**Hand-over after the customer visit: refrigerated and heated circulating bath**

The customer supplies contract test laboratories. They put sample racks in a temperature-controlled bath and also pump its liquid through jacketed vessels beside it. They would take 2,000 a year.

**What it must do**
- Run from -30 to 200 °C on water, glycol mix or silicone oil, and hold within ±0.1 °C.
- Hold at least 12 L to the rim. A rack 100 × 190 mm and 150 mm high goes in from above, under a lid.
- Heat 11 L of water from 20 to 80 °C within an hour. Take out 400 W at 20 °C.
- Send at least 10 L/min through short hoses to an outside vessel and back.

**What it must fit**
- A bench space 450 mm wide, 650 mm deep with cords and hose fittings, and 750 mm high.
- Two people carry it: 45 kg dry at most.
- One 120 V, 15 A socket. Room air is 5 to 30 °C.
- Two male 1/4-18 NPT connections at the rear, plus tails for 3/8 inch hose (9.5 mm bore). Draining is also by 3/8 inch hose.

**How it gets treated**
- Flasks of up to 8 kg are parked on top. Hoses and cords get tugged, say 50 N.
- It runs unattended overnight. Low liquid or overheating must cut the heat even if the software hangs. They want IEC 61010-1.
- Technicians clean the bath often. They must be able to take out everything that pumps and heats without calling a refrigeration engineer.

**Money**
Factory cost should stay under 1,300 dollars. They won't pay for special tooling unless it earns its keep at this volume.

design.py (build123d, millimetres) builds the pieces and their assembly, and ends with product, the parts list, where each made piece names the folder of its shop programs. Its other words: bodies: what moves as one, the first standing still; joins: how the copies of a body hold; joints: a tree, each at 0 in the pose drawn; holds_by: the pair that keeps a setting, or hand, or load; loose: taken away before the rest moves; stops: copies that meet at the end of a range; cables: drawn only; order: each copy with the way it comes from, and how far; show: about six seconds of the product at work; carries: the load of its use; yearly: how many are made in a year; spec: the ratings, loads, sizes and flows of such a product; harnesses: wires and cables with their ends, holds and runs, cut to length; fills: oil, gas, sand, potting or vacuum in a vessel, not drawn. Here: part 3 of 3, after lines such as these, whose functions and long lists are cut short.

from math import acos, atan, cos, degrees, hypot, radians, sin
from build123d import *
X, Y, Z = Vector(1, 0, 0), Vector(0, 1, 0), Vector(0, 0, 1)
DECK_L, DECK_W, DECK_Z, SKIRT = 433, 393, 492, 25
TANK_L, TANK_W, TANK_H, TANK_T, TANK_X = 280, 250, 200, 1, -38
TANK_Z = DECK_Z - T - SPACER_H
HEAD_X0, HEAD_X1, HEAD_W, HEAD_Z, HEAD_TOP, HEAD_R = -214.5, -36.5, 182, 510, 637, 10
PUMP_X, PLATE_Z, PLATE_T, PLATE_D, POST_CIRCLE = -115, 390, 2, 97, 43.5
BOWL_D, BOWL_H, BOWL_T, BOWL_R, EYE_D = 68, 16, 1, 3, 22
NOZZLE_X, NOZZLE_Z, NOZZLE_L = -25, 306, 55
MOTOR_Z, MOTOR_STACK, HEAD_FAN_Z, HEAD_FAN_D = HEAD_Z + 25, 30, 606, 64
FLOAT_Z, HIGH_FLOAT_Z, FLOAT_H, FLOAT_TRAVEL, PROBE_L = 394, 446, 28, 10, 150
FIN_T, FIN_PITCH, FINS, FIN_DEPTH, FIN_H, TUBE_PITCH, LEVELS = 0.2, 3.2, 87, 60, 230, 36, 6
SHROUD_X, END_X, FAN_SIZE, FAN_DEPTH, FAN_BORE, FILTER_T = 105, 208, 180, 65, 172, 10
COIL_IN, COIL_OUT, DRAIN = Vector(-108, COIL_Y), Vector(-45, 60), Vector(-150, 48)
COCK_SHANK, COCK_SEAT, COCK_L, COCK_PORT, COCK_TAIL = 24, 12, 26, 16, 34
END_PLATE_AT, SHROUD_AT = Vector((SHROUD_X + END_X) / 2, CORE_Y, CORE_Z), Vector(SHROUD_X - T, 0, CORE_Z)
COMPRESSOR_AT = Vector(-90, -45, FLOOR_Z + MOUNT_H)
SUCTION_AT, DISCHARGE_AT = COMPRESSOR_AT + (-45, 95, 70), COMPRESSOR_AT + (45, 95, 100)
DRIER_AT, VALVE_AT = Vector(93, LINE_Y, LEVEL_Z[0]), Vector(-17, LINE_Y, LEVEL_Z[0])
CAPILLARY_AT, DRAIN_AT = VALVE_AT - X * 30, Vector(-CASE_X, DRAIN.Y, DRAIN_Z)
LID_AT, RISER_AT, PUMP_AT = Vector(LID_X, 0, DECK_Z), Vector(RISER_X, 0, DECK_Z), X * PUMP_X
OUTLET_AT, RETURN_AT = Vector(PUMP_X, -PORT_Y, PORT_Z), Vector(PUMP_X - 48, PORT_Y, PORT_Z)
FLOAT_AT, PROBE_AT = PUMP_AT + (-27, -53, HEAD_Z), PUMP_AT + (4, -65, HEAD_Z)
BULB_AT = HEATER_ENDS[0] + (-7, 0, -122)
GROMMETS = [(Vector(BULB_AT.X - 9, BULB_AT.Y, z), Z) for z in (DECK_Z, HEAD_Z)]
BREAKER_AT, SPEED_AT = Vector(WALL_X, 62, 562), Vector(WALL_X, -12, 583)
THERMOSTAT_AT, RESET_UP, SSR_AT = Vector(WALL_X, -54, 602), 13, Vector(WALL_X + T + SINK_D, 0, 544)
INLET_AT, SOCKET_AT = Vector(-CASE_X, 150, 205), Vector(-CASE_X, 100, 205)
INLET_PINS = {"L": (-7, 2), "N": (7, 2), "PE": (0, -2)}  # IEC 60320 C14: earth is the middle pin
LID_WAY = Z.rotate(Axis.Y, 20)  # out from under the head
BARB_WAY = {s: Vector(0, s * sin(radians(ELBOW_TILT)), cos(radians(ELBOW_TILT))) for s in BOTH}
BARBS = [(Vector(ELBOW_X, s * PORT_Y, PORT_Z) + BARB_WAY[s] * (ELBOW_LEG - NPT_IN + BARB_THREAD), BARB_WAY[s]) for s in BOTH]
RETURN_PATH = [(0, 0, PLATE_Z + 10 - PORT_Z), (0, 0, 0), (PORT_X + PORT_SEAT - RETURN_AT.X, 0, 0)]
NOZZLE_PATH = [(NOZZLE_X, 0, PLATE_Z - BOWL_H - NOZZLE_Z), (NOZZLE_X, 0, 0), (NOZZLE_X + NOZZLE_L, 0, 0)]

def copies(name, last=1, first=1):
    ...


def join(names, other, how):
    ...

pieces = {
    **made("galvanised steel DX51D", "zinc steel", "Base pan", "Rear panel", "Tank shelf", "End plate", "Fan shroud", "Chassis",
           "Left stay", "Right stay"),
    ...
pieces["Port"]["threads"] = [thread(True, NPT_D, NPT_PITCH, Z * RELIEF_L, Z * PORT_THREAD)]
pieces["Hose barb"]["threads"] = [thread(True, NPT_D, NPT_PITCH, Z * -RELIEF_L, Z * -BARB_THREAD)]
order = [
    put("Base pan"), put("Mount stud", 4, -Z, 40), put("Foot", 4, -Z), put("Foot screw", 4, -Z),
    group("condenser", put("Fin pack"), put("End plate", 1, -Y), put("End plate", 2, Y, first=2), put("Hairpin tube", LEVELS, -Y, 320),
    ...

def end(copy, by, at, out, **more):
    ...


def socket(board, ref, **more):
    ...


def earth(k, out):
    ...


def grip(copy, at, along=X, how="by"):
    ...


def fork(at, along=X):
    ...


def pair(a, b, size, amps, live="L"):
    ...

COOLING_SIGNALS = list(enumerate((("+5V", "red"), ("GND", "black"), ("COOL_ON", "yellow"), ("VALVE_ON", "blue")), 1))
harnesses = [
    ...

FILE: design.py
    {"name": "Float leads", "after": "Bezel screw-4",
     "ends": {"board": socket("Main", "J6"), "reed": end("Float switch-1", "lead", FLOAT_AT + Z * 9, Z)},
     "runs": [{"via": ["reed", 125, [-120, -58, 568], "board"], "cover": "twisted"}],
     "wires": [[net, f"reed.{k}", f"board.{k}", "AWG24 PTFE yellow", 0.1] for k, net in enumerate(("LIMIT", "SAFE"), 1)]},
    {"name": "Probe leads", "after": "Bezel screw-4",
     "ends": {"board": socket("Main", "J7"), "probe": end("Probe-1", "lead", PROBE_AT + Z * 9, Z)},
     "runs": [{"via": ["probe", 90, [-98, -68, 556], "board"], "cover": "twisted"}],
     "wires": [[net, f"probe.{k}", f"board.{k}", "AWG26 PTFE " + ("red" if k < 3 else "white"), 0.001]
               for k, net in enumerate(("FORCE", "RTD_P", "RTD_N", "GND"), 1)]},
    {"name": "Inlet", "after": "Cooling board screw-4",
     "ends": {"inlet": end("Power inlet-1", "spade 4.8", INLET_AT + X * 20, X, row=Y,
                           pins={net: INLET_AT + (20, *q) for net, q in INLET_PINS.items()}),
              "board": socket("Cooling", "J1", keyed="white housing"), "pe": earth(3, Z)},
     "runs": [["inlet", 110, [-163, 140, 170], [-165, 142, 130], "board"], ["inlet", 75, [-178, 176, 204], "pe"]],
     "wires": [["L", "inlet.L", "board.1", "AWG16 black", 3.3], ["N", "inlet.N", "board.2", "AWG16 white", 3.3],
               ["PE", "inlet.PE", "pe.1", "AWG16 green-yellow"]]},
    {"name": "Signal leads", "after": "Cooling board screw-4",
     "ends": {"socket": end("Signal socket-1", "lead", SOCKET_AT + X * 12, X), "board": socket("Cooling", "J5")},
     "runs": [{"via": ["socket", 105, [-175, 97, 165], "board"], "cover": "twisted"}],
     "wires": [[net, f"socket.{k}", f"board.{k}", "AWG24 " + colour, 0.1] for k, (net, colour) in COOLING_SIGNALS]},
    {"name": "Refrigeration", "after": "Rear screw-6",
     "ends": {"run": socket("Cooling", "J2", keyed="red housing"), "air": socket("Cooling", "J3", keyed="black housing"),
              "pulse": socket("Cooling", "J4", keyed="blue housing"), "pe": earth(4, Z),
              "compressor": end("Compressor-1", "spade 6.3", COMPRESSOR_AT + (14, 120, 85), Y, row=X, pitch=9),
              "valve": end("Solenoid valve-1", "spade 6.3", VALVE_AT + Z * 48, Z, row=Y, pitch=10),
              "fan": end("Condenser fan-1", "spade 4.8", SHROUD_AT + (12 - FAN_DEPTH, FAN_SIZE / 2 + 4, 0), Y, row=Z, pitch=8)},
     "holds": {"tie": {"by": "tape", **grip("Suction sleeve-1", SUCTION_AT + (0, 103, 26), how="on")}, "y": fork([-95, 150, 124])},
     "runs": [["run", 51, "tie"], ["air", 70, "tie"], ["pulse", 45, "tie"], ["pe", 115, [-185, 176, 90], "tie"], ["tie", 42, "y"],
              ["y", 75, "compressor"], ["y", 100, "valve"], ["y", 175, [10, 146, 108], "fan"]],
     "wires": [*pair("run", "compressor", "AWG16", 3, "L_RUN"), ["PE", "pe.1", "compressor.3", "AWG16 green-yellow"],
               *pair("air", "fan", "AWG18", 0.3, "L_FAN"), *pair("pulse", "valve", "AWG20", 0.1, "L_VALVE")]},
]

product = {
    "name": "Refrigerated circulating bath",
    "yearly": 2000,
    "pieces": pieces,
    "bodies": {
        "cabinet": [],
        "pump": ["Motor rotor-1", "Head fan-1", "Hub ring-1", "Coupling-1", *copies("Set screw, thread lock", 2), "Pump shaft-1",
                 "Slinger-1", "Impeller-1", "Impeller washer-1", "Impeller screw, thread lock-1"],
        "fan": ["Fan rotor-1"], "float": ["Float-1"], "overfill": ["Float-2"], "rocker": ["Rocker-1"], "dial": ["Thermostat dial-1"], "lever": ["Drain lever-1"],
        "lid": ["Lid-1", "Lid register-1", "Handle-1", *copies("Handle insert", 2), *copies("Handle screw", 2)]},
    "joins": [
        # clinch parts
        *join(copies("Mount stud", 4), "Base pan-1", "press"), *join(copies("Deck stud", 4), "Deck-1", "press"),
        *join(copies("Board standoff", 4) + copies("Earth stud", 4, 3), "Rear panel-1", "press"),
        *join(copies("Motor standoff", 4) + copies("Earth stud", 2), "Chassis-1", "press"),
        *join(copies("Riser standoff", 4), "Riser-1", "press"),
        *[j for plate in ("Fin pack-1", *copies("End plate", 2)) for j in join(copies("Hairpin tube", LEVELS), plate, "crimp")],
        ["Head fan-1", "Motor rotor-1", "press"], ["Hub ring-1", "Head fan-1", "press"], ["Slinger-1", "Coupling-1", "press"],
        # stud welds, then TIG welds; each pump tube is welded at the riser's wall, and all round at its floor
        *join(copies("Tank stud", 12), "Deck-1", "weld"),
        *join(["Evaporator coil-1", "Drain stub-1"], "Tank-1", "weld"), *join(["Outlet tube-1", "Return tube-1"], "Riser-1", "weld"),
        ["Stirring nozzle-1", "Pump housing-1", "weld"],
        # spot welds
        *join(["Left stay-1", "Right stay-1"], "Chassis-1", "weld"),
        *join(["Compressor-1", f"Hairpin tube-{LEVELS}"], "Discharge line-1", "solder"),
        *[j for k in range(1, LEVELS) for j in join(copies("Hairpin tube", k + 1, k), f"Return bend-{k}", "solder")],
        *join(["Hairpin tube-1", "Filter drier-1"], "Liquid line-1", "solder"), *join(["Filter drier-1", "Reducer-1"], "Solenoid valve-1", "solder"),
        *join(["Reducer-1", "Twin reducer-1"], "Capillary-1", "solder"), *join(["Filter drier-1", "Twin reducer-1"], "Fine capillary-1", "solder"),
        *join(["Twin reducer-1", "Suction line-1"], "Evaporator coil-1", "solder"),
        ["Suction line-1", "Compressor-1", "solder"], ["Port-1", "Outlet tube-1", "solder"], ["Port-2", "Return tube-1", "solder"],
        ["Drain stub-1", "Drain tube-1", "solder"],
        # the ferrule bites into the tube
        ["Union nut-1", "Drain tube-1", "crimp"],
        # silicone sealant all round makes the jacket vapour-tight
        *join(["Deck-1", "Suction sleeve-1", "Inlet sleeve-1", "Drain sleeve-1"], "Foam jacket-1", "glue"),
        # bonds, snaps, clips and moulded-in inserts
        *join(["Tank shelf-1", "Fibre liner-1"], "Foam jacket-1", "glue"), ["Display window-1", "Bezel-1", "glue"],
        *join(["Breaker switch-1", "Speed switch-1"], "Chassis-1", "snap"), ["Power inlet-1", "Rear panel-1", "snap"],
        *[j for held in ("Heater-1", "Thermostat sensor-1") for j in join(copies("Sensor clip", 2), held, "clamp")],
        *[["Handle-1", insert, "overmould"] for insert in copies("Handle insert", 2)]],
    "joints": [
        {"name": "pump", "type": "hinge", "on": "cabinet", "moves": "pump", "at": PUMP_AT + Z * MOTOR_Z, "axis": Z},
        {"name": "fan", "type": "hinge", "on": "cabinet", "moves": "fan", "at": SHROUD_AT - X * 30, "axis": X},
        # the lid lies loose and is lifted by hand in any way that clears the head
        {"name": "lid", "type": "slide", "on": "cabinet", "moves": "lid", "at": LID_AT, "axis": LID_WAY, "range": [0, 120], "loose": True},
        *[{"name": name, "type": "slide", "on": "cabinet", "moves": name, "at": [FLOAT_AT.X, FLOAT_AT.Y, z], "axis": Z,
           "range": [0, FLOAT_TRAVEL], "holds_by": "load"} for name, z in (("float", FLOAT_Z), ("overfill", HIGH_FLOAT_Z))],
        {"name": "power", "type": "hinge", "on": "cabinet", "moves": "rocker", "at": BREAKER_AT + X, "axis": Y, "range": [-20, 0],
         "holds_by": ["Rocker-1", "Breaker switch-1"]},
        {"name": "limit", "type": "hinge", "on": "cabinet", "moves": "dial", "at": THERMOSTAT_AT, "axis": X, "range": [0, 270],
         "holds_by": ["Thermostat dial-1", "Safety thermostat-1"]},
        {"name": "drain", "type": "hinge", "on": "cabinet", "moves": "lever", "at": DRAIN_AT - X * COCK_PORT, "axis": -X, "range": [0, 90],
         "holds_by": ["Drain lever-1", "Drain valve-1"]}],
    "stops": [{"joint": name, "at": at, "between": [copy, "Float switch-1"]}
              for name, copy in (("float", "Float-1"), ("overfill", "Float-2")) for at in (0, FLOAT_TRAVEL)],
    "cables": [  # the thermostat's capillary: in an insulating sleeve past the live terminals, bare in the tank
        {"d": 2.5, "finish": "white rubber", "through": [
            ["cabinet", THERMOSTAT_AT + (28, -14, -17), -Z], ["cabinet", [-158, -25, 516], Y], ["cabinet", [-152, 35, 522], Y],
            ["cabinet", GROMMETS[1][0] + Z * 3, -Z], ["cabinet", GROMMETS[0][0] - Z * 2, -Z]]},
        {"d": 1.2, "finish": "stainless steel", "through": [
            ["cabinet", GROMMETS[0][0] - Z * 2, -Z], ["cabinet", BULB_AT + Z * 50, -Z]]}],
    "harnesses": harnesses,
    "order": order,
    "fills": [{"in": "Tank-1", "of": "water", "litres": 11}],
    "carries": [{"on": ["Deck-1"], "newtons": 100}],
    "spec": {
        "size": [None, DECK_W + 6, HEAD_TOP], "volts": 120, "watts": 1480, "rpm": 3000, "range_c": [-30, 200], "celsius": [5, 30],
        "hot": {"Heater-1": 220}, "bar": 0.35, "meets": ["water", "glycol", "silicone oil"],
        "wetted": [f"{name}-1" for name in ("Tank", "Evaporator coil", "Pump housing", "Pump plate", "Impeller", "Pump shaft", "Heater",
                                            "Probe", "Float", "Outlet tube", "Return tube", "Port", "Elbow", "Hose barb", "Pump post",
                                            "Float switch", "Thermostat sensor", "Drain stub", "Drain tube", "Drain valve", "Stirring nozzle")],
        "mates": [[port, "1/4 NPT"] for port in copies("Port", 2)],
        "loads": [{"in": tube, "bar": 18} for tube in ("Discharge line-1", "Hairpin tube-1", "Evaporator coil-1")],
        "flows": [
            {"of": "water", "bar": 0.35, "in": PUMP_AT + Z * (PLATE_Z - BOWL_H), "out": BARBS[0][0] + BARB_WAY[-1] * 20, "bore": 6},
            {"of": "water", "bar": 0.35, "in": PUMP_AT + Z * (PLATE_Z - BOWL_H), "out": PUMP_AT + NOZZLE_PATH[-1] + (-3, 0, NOZZLE_Z), "bore": 6},
            {"of": "water", "bar": 0.35, "in": BARBS[1][0] + BARB_WAY[1] * 20, "out": RETURN_AT + RETURN_PATH[0] + Z * 3, "bore": 6},
            {"of": "water", "bar": 0.03, "in": DRAIN + Z * (TANK_Z - TANK_H - 3), "out": DRAIN_AT - (COCK_PORT, 0, COCK_TAIL - 3),
             "open": {"drain": 90}, "shut": {"drain": 0}, "bore": 6},
            {"of": "refrigerant R-134a", "bar": 18, "in": DISCHARGE_AT, "out": SUCTION_AT, "bore": 0.8}]},
    "show": [{"move": {"lid": 110}, "seconds": 1.2}, {"move": {"float": FLOAT_TRAVEL, "power": -20}, "seconds": 0.5},
             {"light": True, "seconds": 0.5}, {"move": {"pump": 2160, "fan": 1800}, "seconds": 3, "steady": True},
             {"move": {"lid": 0}, "seconds": 1.2}],
}
